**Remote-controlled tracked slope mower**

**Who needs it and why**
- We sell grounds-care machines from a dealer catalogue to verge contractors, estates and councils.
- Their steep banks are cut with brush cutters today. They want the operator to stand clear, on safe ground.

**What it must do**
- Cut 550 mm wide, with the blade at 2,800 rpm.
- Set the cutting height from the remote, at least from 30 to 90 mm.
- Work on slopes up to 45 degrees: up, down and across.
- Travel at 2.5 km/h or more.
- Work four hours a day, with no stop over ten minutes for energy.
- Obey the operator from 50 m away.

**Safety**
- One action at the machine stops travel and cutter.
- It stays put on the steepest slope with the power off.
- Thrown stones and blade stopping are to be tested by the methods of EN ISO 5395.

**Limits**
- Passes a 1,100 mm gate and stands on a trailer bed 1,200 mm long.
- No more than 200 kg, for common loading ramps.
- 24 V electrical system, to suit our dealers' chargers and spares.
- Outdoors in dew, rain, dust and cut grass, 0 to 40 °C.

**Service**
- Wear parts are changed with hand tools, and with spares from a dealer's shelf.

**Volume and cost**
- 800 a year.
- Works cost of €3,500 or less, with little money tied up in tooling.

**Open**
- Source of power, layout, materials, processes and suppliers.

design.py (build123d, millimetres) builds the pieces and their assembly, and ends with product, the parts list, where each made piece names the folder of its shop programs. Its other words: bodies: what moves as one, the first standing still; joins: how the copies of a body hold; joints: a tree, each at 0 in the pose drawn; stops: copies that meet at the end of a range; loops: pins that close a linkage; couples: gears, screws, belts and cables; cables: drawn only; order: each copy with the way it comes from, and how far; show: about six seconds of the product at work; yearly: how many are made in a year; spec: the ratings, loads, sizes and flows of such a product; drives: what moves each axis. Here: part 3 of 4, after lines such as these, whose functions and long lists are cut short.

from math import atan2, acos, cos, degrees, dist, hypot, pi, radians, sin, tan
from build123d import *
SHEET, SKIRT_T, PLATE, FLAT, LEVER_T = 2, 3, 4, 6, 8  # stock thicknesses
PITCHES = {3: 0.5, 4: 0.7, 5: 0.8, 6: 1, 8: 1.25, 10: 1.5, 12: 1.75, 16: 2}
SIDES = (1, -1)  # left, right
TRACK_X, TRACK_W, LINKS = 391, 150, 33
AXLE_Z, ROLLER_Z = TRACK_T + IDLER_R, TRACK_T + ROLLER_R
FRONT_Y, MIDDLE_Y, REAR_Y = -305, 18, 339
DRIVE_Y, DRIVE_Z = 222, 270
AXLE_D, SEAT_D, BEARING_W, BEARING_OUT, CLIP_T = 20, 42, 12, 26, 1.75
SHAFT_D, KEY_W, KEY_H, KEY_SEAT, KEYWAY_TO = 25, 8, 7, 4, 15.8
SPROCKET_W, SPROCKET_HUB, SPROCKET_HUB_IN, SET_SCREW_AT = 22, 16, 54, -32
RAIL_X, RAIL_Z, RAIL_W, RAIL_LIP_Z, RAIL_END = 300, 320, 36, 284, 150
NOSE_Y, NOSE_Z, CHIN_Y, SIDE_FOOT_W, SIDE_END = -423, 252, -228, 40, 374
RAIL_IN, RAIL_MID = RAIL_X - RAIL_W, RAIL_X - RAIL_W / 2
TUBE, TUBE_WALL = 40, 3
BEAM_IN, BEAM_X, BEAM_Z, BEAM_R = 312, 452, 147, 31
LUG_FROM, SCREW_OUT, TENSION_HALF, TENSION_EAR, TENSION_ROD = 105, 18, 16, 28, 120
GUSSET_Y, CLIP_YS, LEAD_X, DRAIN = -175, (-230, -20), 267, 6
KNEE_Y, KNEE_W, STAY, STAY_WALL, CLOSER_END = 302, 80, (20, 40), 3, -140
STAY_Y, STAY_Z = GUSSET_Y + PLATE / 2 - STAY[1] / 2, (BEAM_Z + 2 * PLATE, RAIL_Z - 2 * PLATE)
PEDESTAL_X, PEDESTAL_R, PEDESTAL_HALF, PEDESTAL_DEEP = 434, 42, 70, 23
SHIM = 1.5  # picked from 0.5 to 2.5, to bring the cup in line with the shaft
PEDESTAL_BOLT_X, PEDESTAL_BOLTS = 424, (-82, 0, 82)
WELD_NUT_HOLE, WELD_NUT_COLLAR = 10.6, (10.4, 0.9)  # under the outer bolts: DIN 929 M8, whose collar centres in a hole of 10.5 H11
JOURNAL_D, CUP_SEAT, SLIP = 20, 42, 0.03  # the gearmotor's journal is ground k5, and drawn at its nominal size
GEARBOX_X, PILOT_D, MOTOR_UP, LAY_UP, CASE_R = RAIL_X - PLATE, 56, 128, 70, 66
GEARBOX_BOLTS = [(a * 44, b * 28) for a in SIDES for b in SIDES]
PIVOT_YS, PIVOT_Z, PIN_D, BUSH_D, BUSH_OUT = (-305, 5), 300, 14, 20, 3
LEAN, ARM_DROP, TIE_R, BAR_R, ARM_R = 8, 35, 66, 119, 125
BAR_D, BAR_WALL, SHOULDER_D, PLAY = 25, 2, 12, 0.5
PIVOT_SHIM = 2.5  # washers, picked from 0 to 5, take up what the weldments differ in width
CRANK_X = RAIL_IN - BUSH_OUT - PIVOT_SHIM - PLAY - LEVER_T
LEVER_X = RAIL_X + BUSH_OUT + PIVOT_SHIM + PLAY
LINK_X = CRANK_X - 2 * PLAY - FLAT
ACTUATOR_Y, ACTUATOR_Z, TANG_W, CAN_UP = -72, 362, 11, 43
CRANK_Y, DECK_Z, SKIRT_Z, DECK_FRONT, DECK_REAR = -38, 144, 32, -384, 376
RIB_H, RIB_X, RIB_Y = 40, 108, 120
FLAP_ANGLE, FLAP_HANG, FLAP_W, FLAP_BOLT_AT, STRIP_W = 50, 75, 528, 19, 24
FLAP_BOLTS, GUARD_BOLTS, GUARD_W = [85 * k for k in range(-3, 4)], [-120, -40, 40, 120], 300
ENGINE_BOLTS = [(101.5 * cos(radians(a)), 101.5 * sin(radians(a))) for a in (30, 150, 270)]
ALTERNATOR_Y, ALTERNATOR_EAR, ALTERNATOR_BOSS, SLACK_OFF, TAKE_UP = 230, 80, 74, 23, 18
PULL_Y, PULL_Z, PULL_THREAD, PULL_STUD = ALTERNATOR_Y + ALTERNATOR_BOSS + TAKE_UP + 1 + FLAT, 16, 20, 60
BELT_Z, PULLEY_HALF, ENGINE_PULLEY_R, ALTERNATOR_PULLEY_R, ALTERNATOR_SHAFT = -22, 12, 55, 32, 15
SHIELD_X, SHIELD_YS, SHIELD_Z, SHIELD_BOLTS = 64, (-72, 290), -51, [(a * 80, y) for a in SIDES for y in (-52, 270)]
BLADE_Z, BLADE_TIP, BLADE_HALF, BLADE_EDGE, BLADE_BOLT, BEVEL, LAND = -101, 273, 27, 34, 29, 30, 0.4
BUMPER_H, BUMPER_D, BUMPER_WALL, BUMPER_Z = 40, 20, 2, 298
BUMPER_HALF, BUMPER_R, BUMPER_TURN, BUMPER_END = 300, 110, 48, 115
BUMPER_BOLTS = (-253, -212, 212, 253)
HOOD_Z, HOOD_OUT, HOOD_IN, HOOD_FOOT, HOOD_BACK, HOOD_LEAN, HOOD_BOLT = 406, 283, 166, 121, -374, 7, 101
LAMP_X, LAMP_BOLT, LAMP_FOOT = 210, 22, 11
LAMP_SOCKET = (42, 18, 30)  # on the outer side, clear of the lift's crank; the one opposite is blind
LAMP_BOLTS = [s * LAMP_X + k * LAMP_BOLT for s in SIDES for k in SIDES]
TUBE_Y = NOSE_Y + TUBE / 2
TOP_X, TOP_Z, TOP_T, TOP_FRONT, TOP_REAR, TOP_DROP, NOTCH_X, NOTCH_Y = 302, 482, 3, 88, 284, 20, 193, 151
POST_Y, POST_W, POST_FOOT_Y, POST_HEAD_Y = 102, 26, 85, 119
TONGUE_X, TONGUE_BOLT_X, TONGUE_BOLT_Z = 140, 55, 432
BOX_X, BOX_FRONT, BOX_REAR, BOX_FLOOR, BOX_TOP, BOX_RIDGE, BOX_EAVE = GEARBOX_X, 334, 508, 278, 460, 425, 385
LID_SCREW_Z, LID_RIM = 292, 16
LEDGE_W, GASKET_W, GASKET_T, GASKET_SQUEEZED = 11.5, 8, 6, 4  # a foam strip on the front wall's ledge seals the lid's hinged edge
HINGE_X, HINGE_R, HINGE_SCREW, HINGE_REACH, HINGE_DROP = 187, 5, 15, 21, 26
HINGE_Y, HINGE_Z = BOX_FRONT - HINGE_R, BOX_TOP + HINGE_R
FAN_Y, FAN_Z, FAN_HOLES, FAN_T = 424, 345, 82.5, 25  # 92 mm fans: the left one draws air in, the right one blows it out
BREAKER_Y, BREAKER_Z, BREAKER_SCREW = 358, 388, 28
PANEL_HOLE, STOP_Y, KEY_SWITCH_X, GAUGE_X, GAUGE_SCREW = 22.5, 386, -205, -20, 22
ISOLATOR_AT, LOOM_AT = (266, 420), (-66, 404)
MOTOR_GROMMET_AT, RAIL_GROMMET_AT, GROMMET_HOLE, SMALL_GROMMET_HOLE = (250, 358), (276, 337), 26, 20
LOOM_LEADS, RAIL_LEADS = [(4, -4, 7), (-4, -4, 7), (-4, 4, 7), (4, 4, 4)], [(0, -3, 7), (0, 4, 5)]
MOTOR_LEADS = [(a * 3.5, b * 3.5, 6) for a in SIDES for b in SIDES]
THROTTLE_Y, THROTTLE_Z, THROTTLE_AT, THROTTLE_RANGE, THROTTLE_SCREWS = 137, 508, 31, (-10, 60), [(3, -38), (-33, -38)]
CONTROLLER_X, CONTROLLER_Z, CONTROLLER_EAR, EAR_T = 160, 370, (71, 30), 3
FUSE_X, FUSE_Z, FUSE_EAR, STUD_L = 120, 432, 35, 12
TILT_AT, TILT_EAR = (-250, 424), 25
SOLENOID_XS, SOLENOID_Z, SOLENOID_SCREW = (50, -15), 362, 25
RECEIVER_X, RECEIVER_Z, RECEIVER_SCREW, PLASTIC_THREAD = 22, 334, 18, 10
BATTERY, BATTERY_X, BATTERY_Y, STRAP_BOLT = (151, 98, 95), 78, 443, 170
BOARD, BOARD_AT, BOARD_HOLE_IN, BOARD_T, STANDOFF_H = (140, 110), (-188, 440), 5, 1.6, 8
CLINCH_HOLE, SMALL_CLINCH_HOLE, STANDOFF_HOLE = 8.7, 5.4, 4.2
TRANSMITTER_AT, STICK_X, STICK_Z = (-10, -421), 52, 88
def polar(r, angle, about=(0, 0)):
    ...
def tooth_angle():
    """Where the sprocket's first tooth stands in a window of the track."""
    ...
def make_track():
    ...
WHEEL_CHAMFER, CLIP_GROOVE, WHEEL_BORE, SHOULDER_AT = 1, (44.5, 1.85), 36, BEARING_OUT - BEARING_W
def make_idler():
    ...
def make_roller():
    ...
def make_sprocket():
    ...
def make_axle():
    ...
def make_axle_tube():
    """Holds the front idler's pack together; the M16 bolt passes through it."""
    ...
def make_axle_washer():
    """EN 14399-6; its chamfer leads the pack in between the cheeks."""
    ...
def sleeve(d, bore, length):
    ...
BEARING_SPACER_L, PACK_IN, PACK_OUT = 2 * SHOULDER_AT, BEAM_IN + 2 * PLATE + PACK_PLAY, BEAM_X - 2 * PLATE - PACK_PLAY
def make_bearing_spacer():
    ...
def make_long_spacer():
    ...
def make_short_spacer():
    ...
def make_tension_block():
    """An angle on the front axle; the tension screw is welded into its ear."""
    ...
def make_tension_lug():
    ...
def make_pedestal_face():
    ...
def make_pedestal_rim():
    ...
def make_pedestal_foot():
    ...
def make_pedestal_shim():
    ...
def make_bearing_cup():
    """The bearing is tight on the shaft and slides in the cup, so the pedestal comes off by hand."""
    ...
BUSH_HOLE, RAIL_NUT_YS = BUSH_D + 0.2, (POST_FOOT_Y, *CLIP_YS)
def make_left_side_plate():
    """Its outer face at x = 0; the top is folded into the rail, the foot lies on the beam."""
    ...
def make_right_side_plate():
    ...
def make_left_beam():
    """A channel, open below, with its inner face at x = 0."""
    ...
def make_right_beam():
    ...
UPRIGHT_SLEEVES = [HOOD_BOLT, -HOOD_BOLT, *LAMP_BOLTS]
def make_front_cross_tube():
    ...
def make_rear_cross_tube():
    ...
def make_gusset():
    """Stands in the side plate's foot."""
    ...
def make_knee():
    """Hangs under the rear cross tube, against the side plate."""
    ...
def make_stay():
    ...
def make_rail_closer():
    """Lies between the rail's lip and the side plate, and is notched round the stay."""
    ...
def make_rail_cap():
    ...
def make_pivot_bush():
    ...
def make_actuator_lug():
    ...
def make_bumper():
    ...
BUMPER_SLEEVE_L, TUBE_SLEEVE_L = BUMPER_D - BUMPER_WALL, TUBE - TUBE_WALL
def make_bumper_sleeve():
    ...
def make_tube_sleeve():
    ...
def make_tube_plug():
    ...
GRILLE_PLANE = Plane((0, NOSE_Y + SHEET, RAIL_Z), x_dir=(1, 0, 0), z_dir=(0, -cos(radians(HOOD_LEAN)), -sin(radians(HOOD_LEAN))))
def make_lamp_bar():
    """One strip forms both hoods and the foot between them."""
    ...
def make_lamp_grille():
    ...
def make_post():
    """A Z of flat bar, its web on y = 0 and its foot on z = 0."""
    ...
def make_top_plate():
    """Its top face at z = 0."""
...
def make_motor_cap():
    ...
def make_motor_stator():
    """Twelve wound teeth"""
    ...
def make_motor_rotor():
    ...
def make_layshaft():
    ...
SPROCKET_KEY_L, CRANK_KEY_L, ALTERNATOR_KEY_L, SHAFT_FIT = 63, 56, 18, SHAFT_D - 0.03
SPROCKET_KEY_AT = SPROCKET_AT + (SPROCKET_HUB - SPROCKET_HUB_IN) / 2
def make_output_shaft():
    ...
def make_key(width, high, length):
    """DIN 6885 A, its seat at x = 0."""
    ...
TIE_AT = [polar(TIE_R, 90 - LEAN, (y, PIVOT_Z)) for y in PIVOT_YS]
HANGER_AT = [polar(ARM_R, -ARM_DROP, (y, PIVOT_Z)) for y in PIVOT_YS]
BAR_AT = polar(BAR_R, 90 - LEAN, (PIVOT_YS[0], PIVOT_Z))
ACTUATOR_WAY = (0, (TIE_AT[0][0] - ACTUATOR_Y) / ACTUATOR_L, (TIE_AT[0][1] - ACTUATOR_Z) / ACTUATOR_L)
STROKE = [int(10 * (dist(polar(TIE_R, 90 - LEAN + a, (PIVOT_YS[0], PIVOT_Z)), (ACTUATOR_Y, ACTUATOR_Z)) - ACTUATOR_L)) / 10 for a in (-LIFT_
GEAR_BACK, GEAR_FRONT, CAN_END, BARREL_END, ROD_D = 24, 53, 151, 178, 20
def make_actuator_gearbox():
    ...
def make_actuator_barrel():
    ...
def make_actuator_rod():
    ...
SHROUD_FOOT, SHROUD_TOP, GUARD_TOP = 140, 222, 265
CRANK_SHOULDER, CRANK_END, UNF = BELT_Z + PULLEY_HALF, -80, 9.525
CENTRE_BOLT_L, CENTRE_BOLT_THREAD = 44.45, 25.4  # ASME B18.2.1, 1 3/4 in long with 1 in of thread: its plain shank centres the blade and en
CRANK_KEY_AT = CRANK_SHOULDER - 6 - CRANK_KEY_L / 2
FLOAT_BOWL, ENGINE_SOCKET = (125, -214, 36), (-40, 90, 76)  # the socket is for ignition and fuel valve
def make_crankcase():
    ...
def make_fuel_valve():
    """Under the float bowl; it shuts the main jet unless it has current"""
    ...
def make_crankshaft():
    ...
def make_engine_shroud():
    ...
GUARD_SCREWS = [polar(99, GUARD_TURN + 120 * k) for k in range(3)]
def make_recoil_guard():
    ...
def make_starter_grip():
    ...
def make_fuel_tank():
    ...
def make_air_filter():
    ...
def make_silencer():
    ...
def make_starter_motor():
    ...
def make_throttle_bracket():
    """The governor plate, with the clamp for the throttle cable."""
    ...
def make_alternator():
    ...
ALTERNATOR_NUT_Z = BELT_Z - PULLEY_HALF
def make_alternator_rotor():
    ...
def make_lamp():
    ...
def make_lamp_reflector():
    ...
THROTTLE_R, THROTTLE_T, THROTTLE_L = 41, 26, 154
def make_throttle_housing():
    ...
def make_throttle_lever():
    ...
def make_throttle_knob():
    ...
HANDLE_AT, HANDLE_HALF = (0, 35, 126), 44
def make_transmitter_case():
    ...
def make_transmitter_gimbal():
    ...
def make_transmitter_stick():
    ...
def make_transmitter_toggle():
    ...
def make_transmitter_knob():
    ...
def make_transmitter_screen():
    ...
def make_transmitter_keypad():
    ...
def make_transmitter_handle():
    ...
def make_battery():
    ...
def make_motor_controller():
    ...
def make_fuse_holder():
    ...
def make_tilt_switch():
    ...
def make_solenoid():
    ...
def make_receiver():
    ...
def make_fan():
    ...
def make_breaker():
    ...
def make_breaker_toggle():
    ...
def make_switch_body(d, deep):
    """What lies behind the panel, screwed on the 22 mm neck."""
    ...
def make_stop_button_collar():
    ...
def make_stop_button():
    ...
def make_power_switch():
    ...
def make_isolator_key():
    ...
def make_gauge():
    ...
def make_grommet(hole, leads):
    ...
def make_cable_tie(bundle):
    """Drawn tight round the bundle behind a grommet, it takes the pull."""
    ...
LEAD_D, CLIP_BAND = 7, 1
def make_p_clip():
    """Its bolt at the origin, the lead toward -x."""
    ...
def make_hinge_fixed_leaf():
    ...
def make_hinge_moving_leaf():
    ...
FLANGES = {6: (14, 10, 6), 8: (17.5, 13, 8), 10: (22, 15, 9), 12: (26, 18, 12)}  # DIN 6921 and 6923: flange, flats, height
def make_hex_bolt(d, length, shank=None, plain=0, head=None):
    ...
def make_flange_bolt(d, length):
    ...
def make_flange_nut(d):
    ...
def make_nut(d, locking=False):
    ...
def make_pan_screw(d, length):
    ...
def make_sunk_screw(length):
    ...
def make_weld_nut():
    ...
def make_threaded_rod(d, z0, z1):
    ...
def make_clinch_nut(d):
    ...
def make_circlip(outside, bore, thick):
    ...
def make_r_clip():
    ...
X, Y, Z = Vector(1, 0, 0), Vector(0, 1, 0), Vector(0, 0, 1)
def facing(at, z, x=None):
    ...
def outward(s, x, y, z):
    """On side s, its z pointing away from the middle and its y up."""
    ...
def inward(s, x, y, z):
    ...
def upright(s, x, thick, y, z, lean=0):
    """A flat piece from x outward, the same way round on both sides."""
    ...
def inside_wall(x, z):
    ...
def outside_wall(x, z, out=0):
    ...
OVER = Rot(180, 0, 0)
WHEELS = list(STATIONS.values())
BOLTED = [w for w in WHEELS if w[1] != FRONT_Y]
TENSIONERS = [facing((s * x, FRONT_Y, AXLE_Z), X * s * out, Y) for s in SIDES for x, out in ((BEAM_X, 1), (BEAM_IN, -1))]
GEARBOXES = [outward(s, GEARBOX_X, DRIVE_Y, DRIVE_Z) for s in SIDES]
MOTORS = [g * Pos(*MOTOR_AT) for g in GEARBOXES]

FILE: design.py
SHAFTS = [g * Rot(0, 0, 90 + s * (tooth_angle() - 90)) for g, s in zip(GEARBOXES, SIDES)]
PEDESTALS = [outward(s, PEDESTAL_X, DRIVE_Y, DRIVE_Z) for s in SIDES]
FEET = [(s * PEDESTAL_BOLT_X, DRIVE_Y + y) for s in SIDES for y in PEDESTAL_BOLTS if y]  # the middle bolt, under the cup, goes in from below
ACTUATORS = [facing((s * RAIL_MID, ACTUATOR_Y, ACTUATOR_Z), ACTUATOR_WAY, X) for s in SIDES]
ACTUATOR_PINS = [outward(s, RAIL_MID + TANG_W / 2 + PLAY + PLATE, ACTUATOR_Y, ACTUATOR_Z) for s in SIDES]
FRONT_PINS, REAR_PINS = ([outward(s, CRANK_X - PLAY, y, PIVOT_Z) * Rot(0, 0, -s * 25) for s in SIDES] for y in PIVOT_YS)
PIN_ENDS = [p * Pos(0, 0, grip) for pins, grip in zip((FRONT_PINS, REAR_PINS), PIN_GRIPS) for p in pins]
DECK = Pos(0, CRANK_Y, DECK_Z)
ALTERNATOR = DECK * Pos(0, ALTERNATOR_Y)
CRANK = DECK * Rot(0, 0, 30)
BLADE = CRANK * Location((0, 0, BLADE_Z), (0, 0, 90))
LIPS = [DECK * FRONT_LIP.location * Pos(x, FLAP_BOLT_AT) for x in FLAP_BOLTS] + [DECK * REAR_LIP.location * Pos(x, GUARD_BOLT_AT) for x in GUARD_BOLTS]
BUMPER_Y = NOSE_Y - BUMPER_D / 2
BUMPER_TIP = polar(BUMPER_END, BUMPER_TURN, polar(BUMPER_R, BUMPER_TURN - 90, (BUMPER_HALF, BUMPER_Y + BUMPER_R)))
BOX = Pos(0, BOX_FRONT, BOX_FLOOR)
SLOPE_AT = BOX * SLOPE_PLANE.location
STOP = Pos(0, STOP_Y, BOX_TOP)
LAMP_PLUG_AT = Vector(LAMP_X, TUBE_Y, RAIL_Z) + LAMP_SOCKET
SOCKETS = [m * Rot(0, 0, degrees(atan2(SOCKET_AT[1], s * SOCKET_AT[0]))) for m, s in zip(MOTORS, SIDES)]
BREAKER = outward(1, BOX_X, BREAKER_Y, BREAKER_Z)
THROTTLE = outward(-1, TOP_X, THROTTLE_Y, THROTTLE_Z)
TRANSMITTER = Pos(*TRANSMITTER_AT, RAIL_Z + SHEET)
FLOOR_Z, TUBE_UNDER = BOX_FLOOR + SHEET, RAIL_Z - TUBE
CLIPS = [Location((s * RAIL_MID, y, RAIL_Z), (0, 0, 90 - 90 * s)) for s in SIDES for y in CLIP_YS]
FANS = [inward(1, x, FAN_Y, FAN_Z) for x in (BOX_X - SHEET, SHEET + FAN_T - BOX_X)]

PLACES = {
    "Left side plate": [Pos(RAIL_X, 0, 0)], "Right side plate": [Pos(-RAIL_X, 0, 0)],
    "Left beam": [Pos(BEAM_IN, 0, 0)], "Right beam": [Pos(-BEAM_IN, 0, 0)],
    "Front cross tube": [Pos(0, TUBE_Y, RAIL_Z - TUBE / 2)], "Rear cross tube": [Pos(0, BOX_FRONT - TUBE / 2, RAIL_Z - TUBE / 2)],
    "Gusset": [facing((s * RAIL_X, y, BEAM_Z + PLATE), Y * -s, X * s) for s in SIDES for y in (GUSSET_Y, KNEE_Y)],
    "Knee": [facing((s * GEARBOX_X, KNEE_Y, TUBE_UNDER), Y * s, X * -s) for s in SIDES],
    "Stay": [Pos(s * (GEARBOX_X - STAY[0] / 2), STAY_Y, STAY_Z[0]) for s in SIDES],
    "Rail closer": [Location((s * GEARBOX_X, 0, RAIL_LIP_Z + PLATE / 2), (0, 90 - 90 * s, 0)) for s in SIDES],
    "Rail cap": [facing((s * RAIL_MID, NOSE_Y + PLATE, RAIL_LIP_Z + PLATE), -Y, X) for s in SIDES],
    "Rail nut": [Pos(s * RAIL_MID, y, RAIL_Z - PLATE) * OVER for s in SIDES for y in RAIL_NUT_YS],
    "P-clip": CLIPS, "Clip bolt": [p * Pos(0, 0, 2 * CLIP_BAND) for p in CLIPS],
    "Pivot bush": [outward(s, RAIL_IN - BUSH_OUT, y, PIVOT_Z) for s in SIDES for y in PIVOT_YS],
    "Actuator lug": [upright(s, x, PLATE, ACTUATOR_Y, ACTUATOR_Z) for s in SIDES for x in (RAIL_MID + TANG_W / 2 + PLAY, RAIL_MID - TANG_W / 2 - PLAY - PLATE)],
    "Tension lug": [t * facing((LUG_FROM, 0, 0), X, Z) for t in TENSIONERS],
    "Box tray": [BOX], "Left box end": [BOX * Pos(BOX_X - SHEET, 0, 0)], "Right box end": [BOX * Pos(-BOX_X, 0, 0)],
    # running gear
    "Track": [outward(1, s * TRACK_X, 0, 0) for s in SIDES],
    "Idler": [outward(s, TRACK_X, y, z) for s, y, z in WHEELS if y != MIDDLE_Y], "Roller": [outward(s, TRACK_X, MIDDLE_Y, ROLLER_Z) for s in SIDES],
    "Wheel bearing inner ring": [outward(s, TRACK_X + x, y, z) for s, y, z in WHEELS for x in (-BEARING_OUT, BEARING_OUT - BEARING_W)],
    "Wheel circlip": [outward(s, TRACK_X + BEARING_OUT + 0.05, y, z) for s, y, z in WHEELS],
    "Bearing spacer": [outward(s, TRACK_X - BEARING_SPACER_L / 2, y, z) for s, y, z in WHEELS],
    "Axle washer": [p for s, y, z in WHEELS for p in (inward(s, PACK_IN, y, z), outward(s, PACK_OUT, y, z))],
    "Long spacer": [outward(s, PACK_IN, y, z) for s, y, z in WHEELS], "Short spacer": [outward(s, TRACK_X + BEARING_OUT, y, z) for s, y, z in WHEELS],
    "Axle tube": [outward(s, (BEAM_IN + BEAM_X) / 2, FRONT_Y, AXLE_Z) for s in SIDES],
    "Axle": [outward(s, (BEAM_IN + BEAM_X) / 2, y, z) for s, y, z in BOLTED],
    "Axle bolt": [p for s, y, z in BOLTED for p in (outward(s, BEAM_X, y, z), inward(s, BEAM_IN, y, z))],
    "Front axle bolt": [outward(s, BEAM_X + FLAT, FRONT_Y, AXLE_Z) for s in SIDES], "Front axle washer": [inward(s, BEAM_IN - FLAT, FRONT_Y, AXLE_Z) for s in SIDES],
    "Front axle nut": [inward(s, BEAM_IN - FLAT - PLATE, FRONT_Y, AXLE_Z) for s in SIDES],
    "Tension block": TENSIONERS,
    "Tension screw": [t * facing((TENSION_EAR - FLAT, 0, SCREW_OUT), -X, Y) for t in TENSIONERS],
    "Tension nut": [t * facing((LUG_FROM - FLAT / 2, 0, SCREW_OUT), -X, Y) for t in TENSIONERS],
    "Tension lock nut": [t * facing((LUG_FROM + FLAT / 2, 0, SCREW_OUT), X, Y) for t in TENSIONERS],
    # track drives
    "Gearcase": GEARBOXES, "Motor body": MOTORS, "Motor cap": MOTORS, "Motor stator": MOTORS, "Motor rotor": MOTORS, "Motor brake": [m * Pos(0, 0, BRAKE_FROM) for m in MOTORS],
    "Layshaft": [g * Pos(*LAY_AT) for g in GEARBOXES], "Output shaft": SHAFTS,
    "Output bearing": [g * Pos(0, 0, z) for g in GEARBOXES for z in OUTPUT_BEARINGS],
    "Gearmotor bearing": [g * Pos(*at, z) for g in GEARBOXES for at, zs in ((LAY_AT, LAY_BEARINGS), (MOTOR_AT, ROTOR_BEARINGS)) for z in zs],
    "Output seal": [g * Pos(0, 0, 14) for g in GEARBOXES],
    "Gearcase screw": [g * p for g in GEARBOXES for p in (*[Pos(*at, CASE_SEAM - 26) * OVER for at in CASE_BOSSES], *[Pos(*at, CASE_SEAM + 22) for at in CASE_BOSSES[::2]])],
    "Motor screw": [m * Pos(*polar(62, a), MOTOR_BACK - 10) * OVER for m in MOTORS for a in CAP_ANGLES],
    "Oil plug": [g * facing((-s * (CASE_R + 4), *FILL_PLUG_AT), X * -s) for g, s in zip(GEARBOXES, SIDES)],
    "Motor socket": SOCKETS, "Motor plug": [p * Pos(SOCKET_R, 0, SOCKET_MOUTH) for p in SOCKETS],
    "Gearbox bolt": [g * Pos(*at, PLATE) for g in GEARBOXES for at in GEARBOX_BOLTS],
    "Sprocket": [p * Pos(0, 0, SPROCKET_AT) for p in SHAFTS], "Sprocket key": [p * Pos(SHAFT_D / 2 - KEY_SEAT, 0, SPROCKET_KEY_AT) for p in SHAFTS],
    "Sprocket set screw, thread lock": [p * facing((SHAFT_D / 2 - KEY_SEAT + KEY_H + 8, 0, SPROCKET_AT + SET_SCREW_AT), X) for p in SHAFTS],
    "Sprocket circlip": [p * Pos(0, 0, SPROCKET_AT + SPROCKET_HUB + 0.05) for p in SHAFTS],
    "Pedestal face": PEDESTALS, "Pedestal rim": PEDESTALS, "Bearing cup": PEDESTALS, "Pedestal foot": [Pos(s * PEDESTAL_BOLT_X, DRIVE_Y, BEAM_Z + SHIM) for s in SIDES],
    "Pedestal shim": [Pos(s * PEDESTAL_BOLT_X, DRIVE_Y, BEAM_Z) for s in SIDES],
    "Pedestal bearing inner ring": [p * Pos(0, 0, -PEDESTAL_DEEP) for p in PEDESTALS],
    "Pedestal bolt": [Pos(*at, BEAM_Z + SHIM + FLAT) for at in FEET], "Pedestal nut": [Pos(*at, BEAM_Z - PLATE) * OVER for at in FEET],
    "Pedestal middle bolt": [Pos(s * PEDESTAL_BOLT_X, DRIVE_Y, BEAM_Z - PLATE) * OVER for s in SIDES], "Pedestal middle nut": [Pos(s * PEDESTAL_BOLT_X, DRIVE_Y, BEAM_Z + SHIM + FLAT) for s in SIDES],
    # deck lift
    "Cross bar": [outward(1, 0, *BAR_AT)], "Bar plug": [outward(s, BAR_HALF, *BAR_AT) for s in SIDES],
    "Outer lever": [upright(s, LEVER_X, LEVER_T, PIVOT_YS[0], PIVOT_Z, LEAN) for s in SIDES],
    "Front crank": [upright(s, CRANK_X, LEVER_T, PIVOT_YS[0], PIVOT_Z, LEAN) for s in SIDES],
    "Rear crank": [upright(s, CRANK_X, LEVER_T, PIVOT_YS[1], PIVOT_Z, LEAN) for s in SIDES],
    "Tie bar": [upright(s, LINK_X, FLAT, *TIE_AT[0]) for s in SIDES],
    "Front pivot pin": FRONT_PINS, "Rear pivot pin": REAR_PINS, "Pivot washer": PIN_ENDS, "R-clip": [p * Pos(0, 0, PIN_TAIL - 5) for p in PIN_ENDS],
    "Pivot shim": [outward(s, x + PLAY / 2, y, PIVOT_Z) for s in SIDES for x, y in ((CRANK_X + LEVER_T, PIVOT_YS[0]), (RAIL_X + BUSH_OUT, PIVOT_YS[0]), (CRANK_X + LEVER_T, PIVOT_YS[1]))],
    "Shoulder bolt": [inward(s, LINK_X - PLAY, *at) for s in SIDES for at in (*HANGER_AT, TIE_AT[1])],
    "Lever bolt": [outward(s, LEVER_X + LEVER_T + SMALL_WASHER_T, *TIE_AT[0]) for s in SIDES], "Lever nut": [inward(s, LINK_X - PLAY - SMALL_WASHER_T, *TIE_AT[0]) for s in SIDES],
    "Lever washer": [p for s in SIDES for p in (outward(s, LEVER_X + LEVER_T, *TIE_AT[0]), inward(s, LINK_X - PLAY, *TIE_AT[0]))],
    "Lever spacer": [p for s in SIDES for p in (inward(s, LEVER_X, *TIE_AT[0]), outward(s, CRANK_X + LEVER_T, *TIE_AT[0]))],
    "Actuator gearbox": ACTUATORS, "Actuator barrel": ACTUATORS, "Actuator rod": ACTUATORS,
    "Actuator plug": [p * Pos(0, CAN_UP, GEAR_BACK - 4) * OVER for p in ACTUATORS], "Actuator screw": [p * Pos(0, CAN_UP + k * 15, CAN_END) for p in ACTUATORS for k in SIDES],
    "Actuator washer": ACTUATOR_PINS, "Actuator bolt": [p * Pos(0, 0, SMALL_WASHER_T) for p in ACTUATOR_PINS],
    "Actuator nut": [inward(s, RAIL_MID - TANG_W / 2 - PLAY - PLATE, ACTUATOR_Y, ACTUATOR_Z) for s in SIDES],
    # deck
    "Deck top": [DECK], "Left skirt": [DECK], "Right skirt": [DECK],
    "Front rib": [DECK * facing((0, -RIB_Y, -PLATE), Y, X)], "Rear rib": [DECK * facing((0, RIB_Y, 0), -Y, X)], "Side rib": [DECK * facing((s * RIB_X, 0, -PLATE), -X, Y) for s in SIDES],
    "Deck hanger": [upright(s, LINK_X, FLAT, *at) for s in SIDES for at in HANGER_AT], "Belt lug": [DECK * facing((0, PULL_Y, PULL_Z), Y, -X)],
    "Front flap": [DECK * FRONT_LIP.location], "Rear flap": [DECK * REAR_LIP.location],
    "Front strip": [DECK * FRONT_LIP.location * Pos(0, FLAP_BOLT_AT, PLATE)], "Rear strip": [DECK * REAR_LIP.location * Pos(0, GUARD_BOLT_AT, PLATE)],
    "Flap bolt": [p * Pos(0, 0, -PLATE) * OVER for p in LIPS], "Flap nut": [p * Pos(0, 0, PLATE + SKIRT_T) for p in LIPS],
    "Crankcase": [DECK], "Crankshaft": [CRANK], "Engine shroud": [DECK], "Recoil guard": [DECK * Pos(0, 0, SHROUD_TOP)], "Starter grip": [DECK], "Fuel tank": [DECK],
    "Air filter": [DECK], "Silencer": [DECK], "Starter motor": [DECK], "Governor plate": [DECK], "Guard screw": [DECK * Pos(*at, SHROUD_TOP + 3) for at in GUARD_SCREWS],
    "Fuel valve": [DECK * Pos(*FLOAT_BOWL)], "Engine plug": [DECK * facing(ENGINE_SOCKET, Y, Z)],
    "Engine bolt": [DECK * Pos(*at, -PLATE) * OVER for at in ENGINE_BOLTS],
    "Alternator": [ALTERNATOR], "Alternator rotor": [ALTERNATOR], "Alternator bolt": [ALTERNATOR * Pos(k * ALTERNATOR_EAR, 0, -PLATE) * OVER for k in SIDES],
    "Belt tension stud, thread lock": [ALTERNATOR * facing((0, ALTERNATOR_BOSS - PULL_THREAD + PULL_STUD, PULL_Z), Y)], "Belt tension nut": [DECK * facing((0, PULL_Y, PULL_Z), Y, X)],
    "Alternator key": [ALTERNATOR * Pos(ALTERNATOR_SHAFT / 2 - 3, 0, BELT_Z)], "Alternator pulley": [ALTERNATOR * Pos(0, 0, BELT_Z)], "Alternator nut": [ALTERNATOR * Pos(0, 0, ALTERNATOR_NUT_Z) * OVER],
    "Crank key": [CRANK * Pos(SHAFT_D / 2 - KEY_SEAT, 0, CRANK_KEY_AT)], "Engine pulley": [CRANK * Pos(0, 0, BELT_Z)], "V-belt": [DECK * Pos(0, 0, BELT_Z)],
    "Belt shield": [DECK], "Shield bolt": [DECK * Pos(*at, -PLATE - SHEET) * OVER for at in SHIELD_BOLTS], "Shield nut": [DECK * Pos(*at) for at in SHIELD_BOLTS],
    "Blade hub": [CRANK * Pos(0, 0, BLADE_Z + PLATE)], "Blade": [BLADE], "Blade washer": [BLADE * OVER], "Blade centre bolt": [BLADE * Pos(0, 0, -BLADE_WASHER_T) * OVER],
    "Blade bolt": [BLADE * Pos(k * BLADE_BOLT, 0, 0) * OVER for k in SIDES],
    # front
    "Bumper": [Pos(0, BUMPER_Y, BUMPER_Z)], "Bumper sleeve": [facing((x, NOSE_Y - BUMPER_SLEEVE_L, BUMPER_Z), Y) for x in BUMPER_BOLTS],
    "Tube sleeve": [*[facing((x, NOSE_Y + TUBE_WALL, BUMPER_Z), Y) for x in BUMPER_BOLTS], *[Pos(x, TUBE_Y, TUBE_UNDER + TUBE_WALL) for x in UPRIGHT_SLEEVES]],
    "Tube plug": [facing((s * BUMPER_TIP[0], BUMPER_TIP[1], BUMPER_Z), (*polar(1, 90 + s * (BUMPER_TURN - 90)), 0), Z) for s in SIDES],
    "Bumper bolt": [facing((x, NOSE_Y - BUMPER_D, BUMPER_Z), -Y) for x in BUMPER_BOLTS], "Bumper nut": [facing((x, NOSE_Y + TUBE, BUMPER_Z), Y, Z) for x in BUMPER_BOLTS],
    "Lamp bar": [Pos(0, TUBE_Y, RAIL_Z)], "Lamp grille": [GRILLE_PLANE.location, GRILLE_PLANE.location * Location((0, 0, SHEET), (0, 180, 0))],
    "Hood bolt": [Pos(s * HOOD_BOLT, TUBE_Y, RAIL_Z + SHEET) for s in SIDES], "Hood nut": [Pos(s * HOOD_BOLT, TUBE_Y, TUBE_UNDER) * OVER for s in SIDES],
    "Lamp": [Pos(s * LAMP_X, TUBE_Y, RAIL_Z) for s in SIDES], "Lamp bolt": [Pos(x, TUBE_Y, TUBE_UNDER) * OVER for x in LAMP_BOLTS],
    "Lamp plug": [outward(s, *LAMP_PLUG_AT) for s in SIDES],
    # top plate
    "Post": [Pos(s * RAIL_MID, POST_Y, RAIL_Z) for s in SIDES], "Post bolt": [Pos(s * RAIL_MID, POST_FOOT_Y, RAIL_Z + PLATE) for s in SIDES],
    "Post nut": [Pos(s * RAIL_MID, POST_HEAD_Y, TOP_Z - TOP_T - PLATE) * OVER for s in SIDES], "Top plate": [Pos(0, 0, TOP_Z)],
    "Top plate bolt": [*[Pos(s * RAIL_MID, POST_HEAD_Y, TOP_Z) for s in SIDES], *[outside_wall(s * TONGUE_BOLT_X, TONGUE_BOLT_Z, TOP_T) for s in SIDES]],
    "Throttle housing": [THROTTLE], "Throttle lever": [THROTTLE * Rot(0, 0, THROTTLE_AT)], "Throttle knob": [THROTTLE * Rot(0, 0, THROTTLE_AT) * facing((THROTTLE_L, 0, 13), X)],
    "Throttle screw, thread lock": [THROTTLE * Pos(*at, -TOP_T) * OVER for at in THROTTLE_SCREWS],
    # rear box
    "Clinch nut": [*[inside_wall(s * TONGUE_BOLT_X, TONGUE_BOLT_Z) for s in SIDES], *[Pos(*at, BOX_FLOOR) * OVER for at in STRAP_BOLTS], facing((0, BOX_REAR - 2 * SHEET, LID_SCREW_Z), -Y)],
    "Hinge nut": [inside_wall(x, HINGE_Z - HINGE_DROP) for x in HINGE_SCREW_XS],
    "Standoff": [Pos(*at, BOX_FLOOR) for at in STANDOFFS], "Control board": [Pos(*BOARD_AT, BOX_FLOOR + STANDOFF_H)],
    "Board screw, thread lock": [Pos(*at, BOX_FLOOR + STANDOFF_H + BOARD_T) for at in STANDOFFS],
    "Motor controller": [inside_wall(s * CONTROLLER_X, CONTROLLER_Z) for s in SIDES],
    "Main contactor": [inside_wall(SOLENOID_XS[0], SOLENOID_Z)], "Starter solenoid": [inside_wall(SOLENOID_XS[1], SOLENOID_Z)],
    "Wall screw, thread lock": [outside_wall(*at) for at in SOLENOID_SCREWS],
    "Charge fuse": [inside_wall(FUSE_X, FUSE_Z)], "Board fuse": [inside_wall(-FUSE_X, FUSE_Z)], "Tilt switch": [inside_wall(*TILT_AT)],
    "Wall stud": [inside_wall(*at) * Pos(0, 0, -SHEET) for at in WALL_STUDS], "Wall nut": [inside_wall(*at) * Pos(0, 0, EAR_T) for at in WALL_STUDS],
    "Receiver": [outside_wall(RECEIVER_X, RECEIVER_Z)], "Receiver screw": [inside_wall(*at) for at in RECEIVER_SCREWS],
    "Fan": FANS, "Fan screw": [outward(s, BOX_X, FAN_Y + y, FAN_Z + z) for s in SIDES for y, z in FAN_SCREWS],
    "Fan nut": [inward(s, BOX_X - SHEET - FAN_T, FAN_Y + y, FAN_Z + z) for s in SIDES for y, z in FAN_SCREWS],
    "Breaker": [BREAKER], "Breaker toggle": [BREAKER], "Breaker screw": [BREAKER * Pos(0, k * BREAKER_SCREW, -SHEET) * OVER for k in SIDES],
    "Isolator key": [outside_wall(*ISOLATOR_AT)], "Isolator body": [outside_wall(*ISOLATOR_AT, -SHEET)],
    "Grommet": [outside_wall(*LOOM_AT)], "Motor grommet": [outside_wall(*at) for at in MOTOR_GROMMETS], "Rail grommet": [outside_wall(*at) for at in RAIL_GROMMETS],
    "Cable tie": [inside_wall(*at) * Pos(0, 0, SHEET) for at in (LOOM_AT, *MOTOR_GROMMETS)], "Rail cable tie": [inside_wall(*at) * Pos(0, 0, SHEET) for at in RAIL_GROMMETS],
    "Lid gasket": [BOX * Pos(0, LEDGE_W, LEDGE_Z)],
    "Battery": [Location((BATTERY_X + k * BATTERY[0] / 2, BATTERY_Y, FLOOR_Z), (0, 0, 90 - 90 * k)) for k in SIDES],
    "Battery pad": [p for k in SIDES for p in (Pos(BATTERY_X + k * BATTERY[0] / 2, BATTERY_Y, FLOOR_Z + BATTERY[2] + PAD_SQUEEZED) * OVER,
                                               facing((BATTERY_X + k * (BATTERY[0] + PAD_SQUEEZED), BATTERY_Y, FLOOR_Z + BATTERY[2] / 2), X * -k, Z))],
    "Battery strap": [Pos(BATTERY_X, BATTERY_Y, FLOOR_Z)], "Strap bolt": [Pos(*at, FLOOR_Z + SHEET) for at in STRAP_BOLTS],
    "Lid": [BOX], "Lid rim": [BOX * Pos(x, 0, 0) for x in (LID_X, -LID_X - SHEET)], "Lid screw": [facing((0, BOX_REAR, LID_SCREW_Z), Y)],
    "Hinge fixed leaf": [Pos(s * HINGE_X, HINGE_Y, HINGE_Z) for s in SIDES],
    "Hinge screw": [outside_wall(x, HINGE_Z - HINGE_DROP, HINGE_R + 1) for x in HINGE_SCREW_XS],
    "Lid leaf screw": [Pos(x, HINGE_Y + HINGE_REACH, HINGE_Z) for x in HINGE_SCREW_XS], "Lid leaf nut": [Pos(x, HINGE_Y + HINGE_REACH, BOX_TOP - SHEET) * OVER for x in HINGE_SCREW_XS],
    "Stop button collar": [STOP], "Stop button": [STOP], "Stop button contacts": [STOP * Pos(0, 0, -SHEET)],
    "Power switch": [SLOPE_AT * Pos(KEY_SWITCH_X, 0, 0)], "Power switch contacts": [SLOPE_AT * Pos(KEY_SWITCH_X, 0, -SHEET)],
    "Voltage gauge": [SLOPE_AT * Pos(GAUGE_X, 0, 0)], "Gauge screw": [SLOPE_AT * Pos(GAUGE_X + k * GAUGE_SCREW, 0, -SHEET) * OVER for k in SIDES],
    # transmitter
    "Transmitter case": [TRANSMITTER], "Transmitter screen": [TRANSMITTER], "Transmitter handle": [TRANSMITTER * Pos(*HANDLE_AT)],
    "Transmitter gimbal": [TRANSMITTER * facing((s * STICK_X, 12, STICK_Z), -Y, X) for s in SIDES],
    "Transmitter stick": [TRANSMITTER * facing((s * STICK_X, 5, STICK_Z), -Y) for s in SIDES],
    "Transmitter knob": [TRANSMITTER * facing((s * 12, 0, 123), -Y) for s in SIDES],
    "Transmitter keypad": [TRANSMITTER * facing((s * 43, 3, 28), -Y, X) for s in SIDES],
    "Transmitter toggle": [TRANSMITTER * p for s in SIDES for p in (facing((s * 58, 3, 126), -Y, -X), facing((s * 65, 20, 140.6), (s * 12, 0, 47), Y * -s))],
}
for twin, first in (("Wheel bearing outer ring", "Wheel bearing inner ring"), ("Pedestal bearing outer ring", "Pedestal bearing inner ring"), ("Lamp reflector", "Lamp"), ("Hinge moving leaf", "Hinge fixed leaf")):
    PLACES[twin] = PLACES[first]


def placed(name, piece):
    return [place * piece for place in PLACES[name]]


if __name__ == "__main__":
    assembly = Compound(children=[
        *placed("Left side plate", make_left_side_plate()),  # Left side plate
        *placed("Right side plate", make_right_side_plate()),  # Right side plate
        *placed("Left beam", make_left_beam()),  # Left beam
        *placed("Right beam", make_right_beam()),  # Right beam
        *placed("Front cross tube", make_front_cross_tube()),  # Front cross tube
        *placed("Rear cross tube", make_rear_cross_tube()),  # Rear cross tube
        *placed("Gusset", make_gusset()),  # Gusset
        *placed("Knee", make_knee()),  # Knee
        *placed("Stay", make_stay()),  # Stay
        *placed("Rail closer", make_rail_closer()),  # Rail closer
        *placed("Rail cap", make_rail_cap()),  # Rail cap
        *placed("Rail nut", make_clinch_nut(6)),  # Rail nut
        *placed("P-clip", make_p_clip()),  # P-clip
        *placed("Clip bolt", make_flange_bolt(6, 12)),  # Clip bolt
        *placed("Pivot bush", make_pivot_bush()),  # Pivot bush
        *placed("Actuator lug", make_actuator_lug()),  # Actuator lug
        *placed("Tension lug", make_tension_lug()),  # Tension lug
        *placed("Box tray", make_box_tray()),  # Box tray
        *placed("Left box end", make_left_box_end()),  # Left box end
        *placed("Right box end", make_right_box_end()),  # Right box end
        *placed("Track", make_track()),  # Track
        *placed("Idler", make_idler()),  # Idler
        *placed("Roller", make_roller()),  # Roller
        *placed("Wheel bearing inner ring", sleeve(27, AXLE_D, BEARING_W)),  # Wheel bearing inner ring
        *placed("Wheel circlip", make_circlip(CLIP_GROOVE[0], 36.5, CLIP_T)),  # Wheel circlip
        *placed("Bearing spacer", make_bearing_spacer()),  # Bearing spacer
        *placed("Long spacer", make_long_spacer()),  # Long spacer
        *placed("Short spacer", make_short_spacer()),  # Short spacer
        *placed("Axle", make_axle()),  # Axle
        *placed("Axle tube", make_axle_tube()),  # Axle tube
        *placed("Axle bolt", make_flange_bolt(10, 20)),  # Axle bolt
        *placed("Front axle bolt", make_hex_bolt(16, 180)),  # Front axle bolt
        *placed("Front axle washer", sleeve(30, 17, PLATE)),  # Front axle washer
        *placed("Front axle nut", make_nut(16, True)),  # Front axle nut
        *placed("Axle washer", make_axle_washer()),  # Axle washer
        *placed("Tension block", make_tension_block()),  # Tension block
        *placed("Tension screw", make_threaded_rod(10, -TENSION_ROD, 0)),  # Tension screw
        *placed("Tension nut", make_nut(10)),  # Tension nut
        *placed("Tension lock nut", make_nut(10)),  # Tension lock nut
        *placed("Gearcase", make_gearcase()),  # Gearcase
        *placed("Motor body", make_motor_body()),  # Motor body
        *placed("Motor cap", make_motor_cap()),  # Motor cap
        *placed("Motor stator", make_motor_stator()),  # Motor stator

        *placed("Motor rotor", make_motor_rotor()),  # Motor rotor
        *placed("Motor brake", make_motor_brake()),  # Motor brake
        *placed("Layshaft", make_layshaft()),  # Layshaft
        *placed("Output shaft", make_output_shaft()),  # Output shaft
        *placed("Output bearing", sleeve(55, 30, 13)),  # Output bearing
        *placed("Gearmotor bearing", sleeve(35, 15, 11)),  # Gearmotor bearing
        *placed("Output seal", make_output_seal()),  # Output seal
        *placed("Gearcase screw", make_case_screw()),  # Gearcase screw
        *placed("Motor screw", make_small_screw()),  # Motor screw
        *placed("Oil plug", make_oil_plug()),  # Oil plug
        *placed("Motor socket", make_motor_socket()),  # Motor socket
        *placed("Motor plug", make_plug(20, MOTOR_PLUG_L)),  # Motor plug
        *placed("Gearbox bolt", make_flange_bolt(8, 20)),  # Gearbox bolt
        *placed("Sprocket", make_sprocket()),  # Sprocket
        *placed("Sprocket key", make_key(KEY_W, KEY_H, SPROCKET_KEY_L)),  # Sprocket key
        *placed("Sprocket set screw, thread lock", make_threaded_rod(8, -8, 0)),  # Sprocket set screw, thread lock
        *placed("Sprocket circlip", make_circlip(30, 23.9, 1.2)),  # Sprocket circlip
        *placed("Pedestal face", make_pedestal_face()),  # Pedestal face
        *placed("Pedestal rim", make_pedestal_rim()),  # Pedestal rim
        *placed("Bearing cup", make_bearing_cup()),  # Bearing cup
        *placed("Pedestal foot", make_pedestal_foot()),  # Pedestal foot
        *placed("Pedestal shim", make_pedestal_shim()),  # Pedestal shim
        *placed("Pedestal bearing inner ring", sleeve(27, JOURNAL_D, BEARING_W)),  # Pedestal bearing inner ring
        *placed("Pedestal bolt", make_flange_bolt(8, 20)),  # Pedestal bolt
        *placed("Pedestal nut", make_weld_nut()),  # Pedestal nut
        *placed("Pedestal middle bolt", make_flange_bolt(8, 25)),  # Pedestal middle bolt
        *placed("Pedestal middle nut", make_flange_nut(8)),  # Pedestal middle nut
        *placed("Cross bar", make_cross_bar()),  # Cross bar
        *placed("Bar plug", make_bar_plug()),  # Bar plug
        *placed("Outer lever", make_outer_lever()),  # Outer lever
        *placed("Front crank", make_front_crank()),  # Front crank
        *placed("Rear crank", make_rear_crank()),  # Rear crank
        *placed("Tie bar", make_tie_bar()),  # Tie bar
        *placed("Front pivot pin", make_front_pivot_pin()),  # Front pivot pin
        *placed("Rear pivot pin", make_rear_pivot_pin()),  # Rear pivot pin
        *placed("Pivot washer", sleeve(28, 15, WASHER_T)),  # Pivot washer
        *placed("Pivot shim", sleeve(28, 15, PIVOT_SHIM)),  # Pivot shim
        *placed("R-clip", make_r_clip()),  # R-clip
        *placed("Shoulder bolt", make_hex_bolt(8, 15.5, SHOULDER_D, 7.5, 10)),  # Shoulder bolt
        *placed("Lever bolt", make_hex_bolt(8, 95)),  # Lever bolt
        *placed("Lever washer", sleeve(16, 8.4, SMALL_WASHER_T)),  # Lever washer
        *placed("Lever spacer", make_lever_spacer()),  # Lever spacer
        *placed("Lever nut", make_nut(8, True)),  # Lever nut
        *placed("Actuator gearbox", make_actuator_gearbox()),  # Actuator gearbox
        *placed("Actuator barrel", make_actuator_barrel()),  # Actuator barrel
        *placed("Actuator rod", make_actuator_rod()),  # Actuator rod
        *placed("Actuator plug", make_plug(10, PLUG_L)),  # Actuator plug
        *placed("Actuator screw", make_small_screw()),  # Actuator screw
        *placed("Actuator bolt", make_hex_bolt(8, 40)),  # Actuator bolt
        *placed("Actuator washer", sleeve(16, 8.4, SMALL_WASHER_T)),  # Actuator washer
        *placed("Actuator nut", make_nut(8, True)),  # Actuator nut
        *placed("Deck top", make_deck_top()),  # Deck top
        *placed("Left skirt", make_left_skirt()),  # Left skirt
        *placed("Right skirt", make_right_skirt()),  # Right skirt
        *placed("Front rib", make_front_rib()),  # Front rib
        *placed("Rear rib", make_rear_rib()),  # Rear rib
        *placed("Side rib", make_side_rib()),  # Side rib
        *placed("Deck hanger", make_deck_hanger()),  # Deck hanger
        *placed("Belt lug", make_belt_lug()),  # Belt lug
        *placed("Front flap", make_front_flap()),  # Front flap
        *placed("Rear flap", make_rear_flap()),  # Rear flap
        *placed("Front strip", make_front_strip()),  # Front strip
        *placed("Rear strip", make_rear_strip()),  # Rear strip
        *placed("Flap bolt", make_flange_bolt(6, 20)),  # Flap bolt
        *placed("Flap nut", make_flange_nut(6)),  # Flap nut
        *placed("Crankcase", make_crankcase()),  # Crankcase
        *placed("Crankshaft", make_crankshaft()),  # Crankshaft
        *placed("Engine shroud", make_engine_shroud()),  # Engine shroud
        *placed("Recoil guard", make_recoil_guard()),  # Recoil guard
        *placed("Starter grip", make_starter_grip()),  # Starter grip
        *placed("Fuel tank", make_fuel_tank()),  # Fuel tank
        *placed("Air filter", make_air_filter()),  # Air filter
        *placed("Silencer", make_silencer()),  # Silencer
        *placed("Starter motor", make_starter_motor()),  # Starter motor
        *placed("Governor plate", make_throttle_bracket()),  # Governor plate
        *placed("Guard screw", make_case_screw()),  # Guard screw
        *placed("Fuel valve", make_fuel_valve()),  # Fuel valve
        *placed("Engine plug", make_plug(12, PLUG_L)),  # Engine plug
        *placed("Engine bolt", make_flange_bolt(8, 20)),  # Engine bolt
        *placed("Alternator", make_alternator()),  # Alternator
        *placed("Alternator rotor", make_alternator_rotor()),  # Alternator rotor
        *placed("Alternator bolt", make_flange_bolt(8, 20)),  # Alternator bolt
        *placed("Belt tension stud, thread lock", make_threaded_rod(8, -PULL_STUD, 0)),  # Belt tension stud, thread lock
        *placed("Belt tension nut", make_flange_nut(8)),  # Belt tension nut
        *placed("Alternator key", make_key(ALTERNATOR_KEY, ALTERNATOR_KEY, ALTERNATOR_KEY_L)),  # Alternator key
        *placed("Alternator pulley", make_alternator_pulley()),  # Alternator pulley
        *placed("Alternator nut", make_flange_nut(12)),  # Alternator nut
        *placed("Crank key", make_key(KEY_W, KEY_H, CRANK_KEY_L)),  # Crank key
        *placed("Engine pulley", make_engine_pulley()),  # Engine pulley
        *placed("V-belt", make_v_belt()),  # V-belt
        *placed("Belt shield", make_belt_shield()),  # Belt shield
        *placed("Shield bolt", make_flange_bolt(6, 12)),  # Shield bolt
        *placed("Shield nut", make_clinch_nut(6)),  # Shield nut
        *placed("Blade hub", make_blade_hub()),  # Blade hub
        *placed("Blade", make_blade()),  # Blade
        *placed("Blade washer", sleeve(23, 10.5, BLADE_WASHER_T)),  # Blade washer
        *placed("Blade centre bolt", make_hex_bolt(UNF, CENTRE_BOLT_L)),  # Blade centre bolt
        *placed("Blade bolt", make_hex_bolt(6, 16)),  # Blade bolt
        *placed("Bumper", make_bumper()),  # Bumper
        *placed("Bumper sleeve", make_bumper_sleeve()),  # Bumper sleeve
        *placed("Tube sleeve", make_tube_sleeve()),  # Tube sleeve
        *placed("Tube plug", make_tube_plug()),  # Tube plug
        *placed("Bumper bolt", make_hex_bolt(8, 75)),  # Bumper bolt
        *placed("Bumper nut", make_nut(8, True)),  # Bumper nut
        *placed("Lamp bar", make_lamp_bar()),  # Lamp bar
        *placed("Lamp grille", make_lamp_grille()),  # Lamp grille
        *placed("Hood bolt", make_flange_bolt(8, 55)),  # Hood bolt
        *placed("Hood nut", make_flange_nut(8)),  # Hood nut
        *placed("Lamp", make_lamp()),  # Lamp
        *placed("Lamp plug", make_plug(12, PLUG_L)),  # Lamp plug
        *placed("Lamp bolt", make_flange_bolt(8, 50)),  # Lamp bolt
        *placed("Post", make_post()),  # Post
        *placed("Post bolt", make_flange_bolt(6, 12)),  # Post bolt
        *placed("Post nut", make_clinch_nut(6)),  # Post nut
        *placed("Top plate", make_top_plate()),  # Top plate
        *placed("Top plate bolt", make_flange_bolt(6, 12)),  # Top plate bolt
        *placed("Throttle housing", make_throttle_housing()),  # Throttle housing
        *placed("Throttle lever", make_throttle_lever()),  # Throttle lever
        *placed("Throttle knob", make_throttle_knob()),  # Throttle knob
        *placed("Throttle screw, thread lock", make_pan_screw(5, 10)),  # Throttle screw, thread lock
        *placed("Clinch nut", make_clinch_nut(6)),  # Clinch nut
        *placed("Hinge nut", make_clinch_nut(4)),  # Hinge nut
        *placed("Standoff", sleeve(STANDOFF_HOLE, 3, STANDOFF_H)),  # Standoff
        *placed("Control board", make_control_board()),  # Control board
        *placed("Board screw, thread lock", make_pan_screw(3, 6)),  # Board screw, thread lock
        *placed("Motor controller", make_motor_controller()),  # Motor controller
        *placed("Main contactor", make_solenoid()),  # Main contactor
        *placed("Starter solenoid", make_solenoid()),  # Starter solenoid
        *placed("Wall screw, thread lock", make_pan_screw(4, 8)),  # Wall screw, thread lock
        *placed("Charge fuse", make_fuse_holder()),  # Charge fuse
        *placed("Board fuse", make_fuse_holder()),  # Board fuse
        *placed("Tilt switch", make_tilt_switch()),  # Tilt switch
        *placed("Wall stud", make_threaded_rod(4, 0, STUD_L)),  # Wall stud
        *placed("Wall nut", make_nut(4, True)),  # Wall nut
        *placed("Receiver", make_receiver()),  # Receiver
        *placed("Receiver screw", make_pan_screw(4, 10)),  # Receiver screw
        *placed("Fan", make_fan()),  # Fan
        *placed("Fan screw", make_pan_screw(4, 35)),  # Fan screw
        *placed("Fan nut", make_nut(4, True)),  # Fan nut
        *placed("Breaker", make_breaker()),  # Breaker
        *placed("Breaker toggle", make_breaker_toggle()),  # Breaker toggle
        *placed("Breaker screw", make_pan_screw(4, 10)),  # Breaker screw
        *placed("Isolator key", make_isolator_key()),  # Isolator key
        *placed("Isolator body", make_switch_body(36, 40)),  # Isolator body
        *placed("Grommet", make_grommet(GROMMET_HOLE, LOOM_LEADS)),  # Grommet
        *placed("Motor grommet", make_grommet(GROMMET_HOLE, MOTOR_LEADS)),  # Motor grommet
        *placed("Rail grommet", make_grommet(SMALL_GROMMET_HOLE, RAIL_LEADS)),  # Rail grommet
        *placed("Cable tie", make_cable_tie(19)),  # Cable tie
        *placed("Rail cable tie", make_cable_tie(13)),  # Rail cable tie
        *placed("Battery", make_battery()),  # Battery
        *placed("Battery pad", make_battery_pad()),  # Battery pad
        *placed("Battery strap", make_battery_strap()),  # Battery strap
        *placed("Strap bolt", make_flange_bolt(6, 12)),  # Strap bolt
        *placed("Lid", make_lid()),  # Lid
        *placed("Lid rim", make_lid_rim()),  # Lid rim
        *placed("Lid gasket", make_lid_gasket()),  # Lid gasket
        *placed("Lid screw", make_flange_bolt(6, 12)),  # Lid screw
        *placed("Hinge fixed leaf", make_hinge_fixed_leaf()),  # Hinge fixed leaf
        *placed("Hinge screw", make_sunk_screw(12)),  # Hinge screw
        *placed("Lid leaf screw", make_sunk_screw(12)),  # Lid leaf screw
        *placed("Lid leaf nut", make_clinch_nut(4)),  # Lid leaf nut
        *placed("Stop button collar", make_stop_button_collar()),  # Stop button collar
        *placed("Stop button", make_stop_button()),  # Stop button
        *placed("Stop button contacts", make_switch_body(34, 42)),  # Stop button contacts
        *placed("Power switch", make_power_switch()),  # Power switch
        *placed("Power switch contacts", make_switch_body(30, 34)),  # Power switch contacts
        *placed("Voltage gauge", make_gauge()),  # Voltage gauge
        *placed("Gauge screw", make_pan_screw(4, 10)),  # Gauge screw
        *placed("Transmitter case", make_transmitter_case()),  # Transmitter case
        *placed("Transmitter screen", make_transmitter_screen()),  # Transmitter screen
        *placed("Transmitter handle", make_transmitter_handle()),  # Transmitter handle
        *placed("Transmitter gimbal", make_transmitter_gimbal()),  # Transmitter gimbal
        *placed("Transmitter stick", make_transmitter_stick()),  # Transmitter stick
        *placed("Transmitter knob", make_transmitter_knob()),  # Transmitter knob
        *placed("Transmitter keypad", make_transmitter_keypad()),  # Transmitter keypad
        *placed("Transmitter toggle", make_transmitter_toggle()),  # Transmitter toggle
        *placed("Wheel bearing outer ring", sleeve(SEAT_D, 27.5, BEARING_W)),  # Wheel bearing outer ring
        *placed("Pedestal bearing outer ring", sleeve(CUP_SEAT, 27.5, BEARING_W)),  # Pedestal bearing outer ring
        *placed("Lamp reflector", make_lamp_reflector()),  # Lamp reflector
        *placed("Hinge moving leaf", make_hinge_moving_leaf()),  # Hinge moving leaf
    ])


# ---------------------------------------------------------------- the product
def copies(*names, side=0, y=None):
    """The copies of these pieces, on one side or at one y if asked."""
    return [f"{name}-{k + 1}" for name in names for k, p in enumerate(PLACES[name]) if p.position.X * side >= 0 and (y is None or abs(p.position.Y - y) < 1)]


def made(name, material, finish):
    return {name: {"folder": name.lower().replace(" ", "_"), "material": material, "finish": finish}}


def thread(d, z0, z1, male=False, at=(0, 0), pitch=None):
    return {"male": male, "d": d, "pitch": pitch or PITCHES[d], "from": [*at, z0], "to": [*at, z1]}


def bought(name, finish, grams=None, material=None, *threads, **more):
    return {"bought": name, "finish": finish, **{k: v for k, v in (("grams", grams), ("material", material), ("threads", list(threads))) if v}, **more}


def flange_bolt(d, length, finish=None):
    return bought(f"DIN 6921 serrated flange bolt M{d}x{length} 8.8", finish or YELLOW_ZINC, None, "steel", thread(d, 0, -length, True))


def flange_nut(d):
    return bought(f"DIN 6923 serrated flange nut M{d}", YELLOW_ZINC, None, "steel", thread(d, 0, FLANGES[d][2]))


def plain_bolt(length, d=8, threaded=22):
    return bought(f"DIN 931 hexagon bolt M{d}x{length} 8.8, plain shank", ZINC, None, "steel", thread(d, threaded - length, -length, True))


def listed(name, finish=None):
    return {"bought": name, "finish": finish or ZINC}


S235, DC01, C45, IRON = "mild steel S235", "steel DC01", "steel C45", "ductile iron"
BLUE, BLACK, ZINC, YELLOW_ZINC = "#1740a8 paint", "#161618 paint", "zinc steel", "brass"
PLASTIC, RUBBER, ALLOY, WHITE, GREY, RED = "#1d1d20 plastic", "black rubber", "aluminium", "#ececee plastic", "#45464e plastic", "#d42a20 plastic"
GEARMOTOR = "brushless DC motor 24 V 600 W 3000 rpm with Hall encoder, 5 N m spring-applied brake and 44:1 spur gearbox"
# Each rod is fast to its nut, so the actuators hold the deck at its height both ways, on any slope; over a hump the mower rides on the deck's skids
ACTUATOR = f"linear actuator 24 V 1200 N 8 mm/s, push and pull, self-locking lead screw, limit switches set to {STROKE[1] - STROKE[0]:.0f} mm stroke"
ENGINE = "petrol engine: four-stroke motor 224 cc 4.5 kW, vertical 25 mm shaft, 24 V electric and recoil start, fuel cut-off valve, 1.2 l tank"
DYNAMO = "alternator 28 V 55 A with regulator"
RADIO = "2.4 GHz seven-channel radio transmitter"
LIGHT, LEVER_SET, BREAKER_SET = "LED work lamp 24 V 18 W", "hand throttle with friction pivot and push-pull cable", "two-pole DC circuit breaker 125 A"
HINGE, STOP_SET, SWITCH_SET, ISOLATOR_SET = "friction torque hinge 50 mm 3 N m with stop", "emergency stop button 22 mm, latching, 10 A", "rotary power switch 22 mm 10 A", "battery isolator switch 200 A with red key"
NECK, NECK_NUT = thread(22, 0, -12, True, pitch=1.5), thread(22, 0, -12, pitch=1.5)
SOLENOID_HOLES = [thread(4, 0, 7, at=(k * SOLENOID_SCREW, 0)) for k in SIDES]

PIECES = {
    **{k: v for names, material, finish in (
        (("Left side plate", "Right side plate", "Left beam", "Right beam", "Front cross tube", "Rear cross tube", "Gusset", "Knee", "Stay", "Rail closer", "Rail cap", "Pivot bush", "Actuator lug", "Tension lug", "Tube sleeve", "Top plate"), S235, BLUE),
        (("Box tray", "Left box end", "Right box end", "Lid", "Lid rim", "Lamp bar", "Lamp grille"), DC01, BLUE),
        (("Pedestal face", "Pedestal rim", "Pedestal foot", "Bearing cup", "Cross bar", "Outer lever", "Front crank", "Rear crank", "Tie bar", "Bumper", "Bumper sleeve", "Post",
          "Deck top", "Left skirt", "Right skirt", "Front rib", "Rear rib", "Side rib", "Deck hanger", "Belt lug", "Front strip", "Rear strip"), S235, BLACK),
        (("Belt shield",), DC01, BLACK), (("Battery strap", "Pedestal shim"), DC01, ZINC), (("Idler", "Roller", "Sprocket"), IRON, BLACK),
        (("Tension block",), S235, "blackened steel"), (("Axle tube", "Bearing spacer", "Long spacer", "Short spacer", "Lever spacer"), S235, ZINC),
        (("Axle", "Front pivot pin", "Rear pivot pin", "Engine pulley", "Alternator pulley", "Blade hub"), C45, ZINC),
        (("Blade",), "spring steel", BLACK), (("Front flap", "Rear flap"), "rubber EPDM", "#343434 rubber"), (("Battery pad",), "foam", "#343434 rubber"), (("Control board",), "FR4", "green paint"),
    ) for name in names for k, v in made(name, material, finish).items()},
    "Track": bought("rubber track 150 x 60 x 33 with steel cords and inserts", RUBBER, 12000, "rubber"),
    **{f"{place} bearing {ring} ring": bought("ball bearing 6004-2RS", "steel", grams, "steel") for place in ("Wheel", "Pedestal") for ring, grams in (("inner", 20), ("outer", 47))},
    "Wheel circlip": bought("DIN 472 circlip 42", "blackened steel", 5, "spring steel", flexible=True),
    "Sprocket circlip": bought("DIN 471 circlip 25", "blackened steel", 2, "spring steel", flexible=True),
    "Axle bolt": flange_bolt(10, 20), "Axle washer": bought("EN 14399-6 washer 21 x 37 x 4", ZINC, None, "steel"), "Front axle washer": bought("EN 14399-6 washer 17 x 30 x 4", ZINC, None, "steel"),
    "Front axle bolt": plain_bolt(180, 16, 44), "Front axle nut": listed("ISO7040 M16"),  # tightened to 80 N m, which the spacers bear
    "Tension screw": listed(f"ROD M10x{TENSION_ROD}", "blackened steel"), "Tension nut": listed("ISO4032 M10"), "Tension lock nut": listed("ISO4032 M10"),
    "Motor brake": bought(GEARMOTOR, "steel", 500, "steel"), "Gearcase": bought(GEARMOTOR, BLACK, 2100, "aluminium", *[thread(8, 0, -18, at=at) for at in GEARBOX_BOLTS]),
    "Motor body": bought(GEARMOTOR, ALLOY, 480, "aluminium"), "Motor cap": bought(GEARMOTOR, BLACK, 300, "aluminium"),
    "Motor stator": bought(GEARMOTOR, "copper", 1900, "steel"), "Motor rotor": bought(GEARMOTOR, "steel", 1100, "steel"),
    "Layshaft": bought(GEARMOTOR, "steel", 700, "steel"), "Output shaft": bought(GEARMOTOR, "steel", 1900, "steel"),
    "Output bearing": bought(GEARMOTOR, "steel", 110, "steel"), "Gearmotor bearing": bought(GEARMOTOR, "steel", 45, "steel"),
    "Output seal": bought(GEARMOTOR, RUBBER, 10, "rubber NBR"), "Gearcase screw": bought(GEARMOTOR, ZINC, 4, "steel"),
    "Motor screw": bought(GEARMOTOR, ZINC, 1, "steel"), "Oil plug": bought(GEARMOTOR, YELLOW_ZINC, 15, "steel"),
    "Motor socket": bought(GEARMOTOR, PLASTIC, 25, "PA6"), "Motor plug": bought(GEARMOTOR, PLASTIC, 20, "PA6"),
    "Sprocket set screw, thread lock": listed("ISO4026 M8x8"), "Pedestal middle bolt": flange_bolt(8, 25), "Pedestal middle nut": flange_nut(8),
    "Gearbox bolt": flange_bolt(8, 20), "Sprocket key": bought(f"DIN 6885 key 8x7x{SPROCKET_KEY_L}", "steel", None, "steel"),
    "Pedestal bolt": flange_bolt(8, 20), "Pedestal nut": bought("DIN 929 weld nut M8, unplated", BLUE, None, "steel", thread(8, -WELD_NUT_COLLAR[1], 6.5)),
    **dict.fromkeys(("Pivot washer", "Pivot shim"), listed("ISO7089 M14")), "R-clip": bought("DIN 11024 R-clip 2.5", ZINC, 5, "spring steel", flexible=True),
    "Shoulder bolt": bought("hexagon shoulder bolt 12 x 7.5, M8, thread lock", ZINC, None, "steel", thread(8, -7.5, -15.5, True)),
    "Lever bolt": plain_bolt(95), "Lever washer": listed("ISO7089 M8"), "Lever nut": listed("ISO7040 M8"), "Actuator bolt": plain_bolt(40), "Actuator washer": listed("ISO7089 M8"), "Actuator nut": listed("ISO7040 M8"),
    "Actuator gearbox": bought(ACTUATOR, "#b0a896 paint", 850, "aluminium"), "Actuator barrel": bought(ACTUATOR, ALLOY, 250, "aluminium"), "Actuator rod": bought(ACTUATOR, "blackened steel", 200, "steel"),
    "Actuator plug": bought(ACTUATOR, PLASTIC, 4, "PA6"), "Actuator screw": bought(ACTUATOR, ZINC, 1, "steel"),
    "Flap bolt": flange_bolt(6, 20), "Flap nut": bought("DIN 6927 all-metal flange lock nut M6", YELLOW_ZINC, None, "steel", thread(6, 0, FLANGES[6][2])),
    "Crankcase": bought(ENGINE, ALLOY, 7200, "aluminium", *[thread(8, 0, 22, at=at) for at in ENGINE_BOLTS]),
    "Crankshaft": bought(ENGINE, "steel", 4300, "steel", thread(UNF, CRANK_END, CRANK_END + 30, pitch=1.058)),
    "Engine shroud": bought(ENGINE, "#2c2c2f plastic", 650, "PA6-GF30"), "Recoil guard": bought(ENGINE, "#2c2c2f plastic", 500, "PA6-GF30"), "Starter grip": bought(ENGINE, PLASTIC, 30, "PP"),
    "Fuel tank": bought(ENGINE, PLASTIC, 500, "HDPE"), "Air filter": bought(ENGINE, PLASTIC, 400, "PP"), "Silencer": bought(ENGINE, BLACK, 1100, "steel"),
    "Starter motor": bought(ENGINE, BLACK, 1100, "steel"), "Governor plate": bought(ENGINE, ZINC, 150, "steel"), "Guard screw": bought(ENGINE, ZINC, 4, "steel"),
    "Fuel valve": bought(ENGINE, YELLOW_ZINC, 60, "steel"), "Engine plug": bought(ENGINE, PLASTIC, 5, "PA6"), "Engine bolt": flange_bolt(8, 20),
    "Alternator": bought(DYNAMO, ALLOY, 2300, "aluminium", *[thread(8, 0, 18, at=(k * ALTERNATOR_EAR, 0)) for k in SIDES], {"male": False, "d": 8, "pitch": 1.25, "from": [0, ALTERNATOR_BOSS, PULL_Z], "to": [0, ALTERNATOR_BOSS - PULL_THREAD - 2, PULL_Z]}),
    "Alternator rotor": bought(DYNAMO, "steel", 1500, "steel", thread(12, ALTERNATOR_NUT_Z + 1, ALTERNATOR_NUT_Z - 13, True)),
    "Alternator bolt": flange_bolt(8, 20), "Belt tension stud, thread lock": listed(f"ROD M8x{PULL_STUD}"), "Belt tension nut": flange_nut(8), "Alternator nut": flange_nut(12),
    "Alternator key": bought(f"DIN 6885 key 5x5x{ALTERNATOR_KEY_L}", "steel", None, "steel"), "Crank key": bought(f"DIN 6885 key 8x7x{CRANK_KEY_L}", "steel", None, "steel"),
    "V-belt": bought("cogged V-belt XPZ 722", RUBBER, 45, "rubber CR"), "Shield bolt": flange_bolt(6, 12),
    "Blade washer": bought("DIN 6796 conical spring washer 10.5 x 23 x 2.5, pressed flat", ZINC, None, "steel"),
    "Blade bolt": bought("ISO 4018 hexagon screw M6x16 4.6, thread lock", ZINC, None, "steel", thread(6, 0, -16, True)),
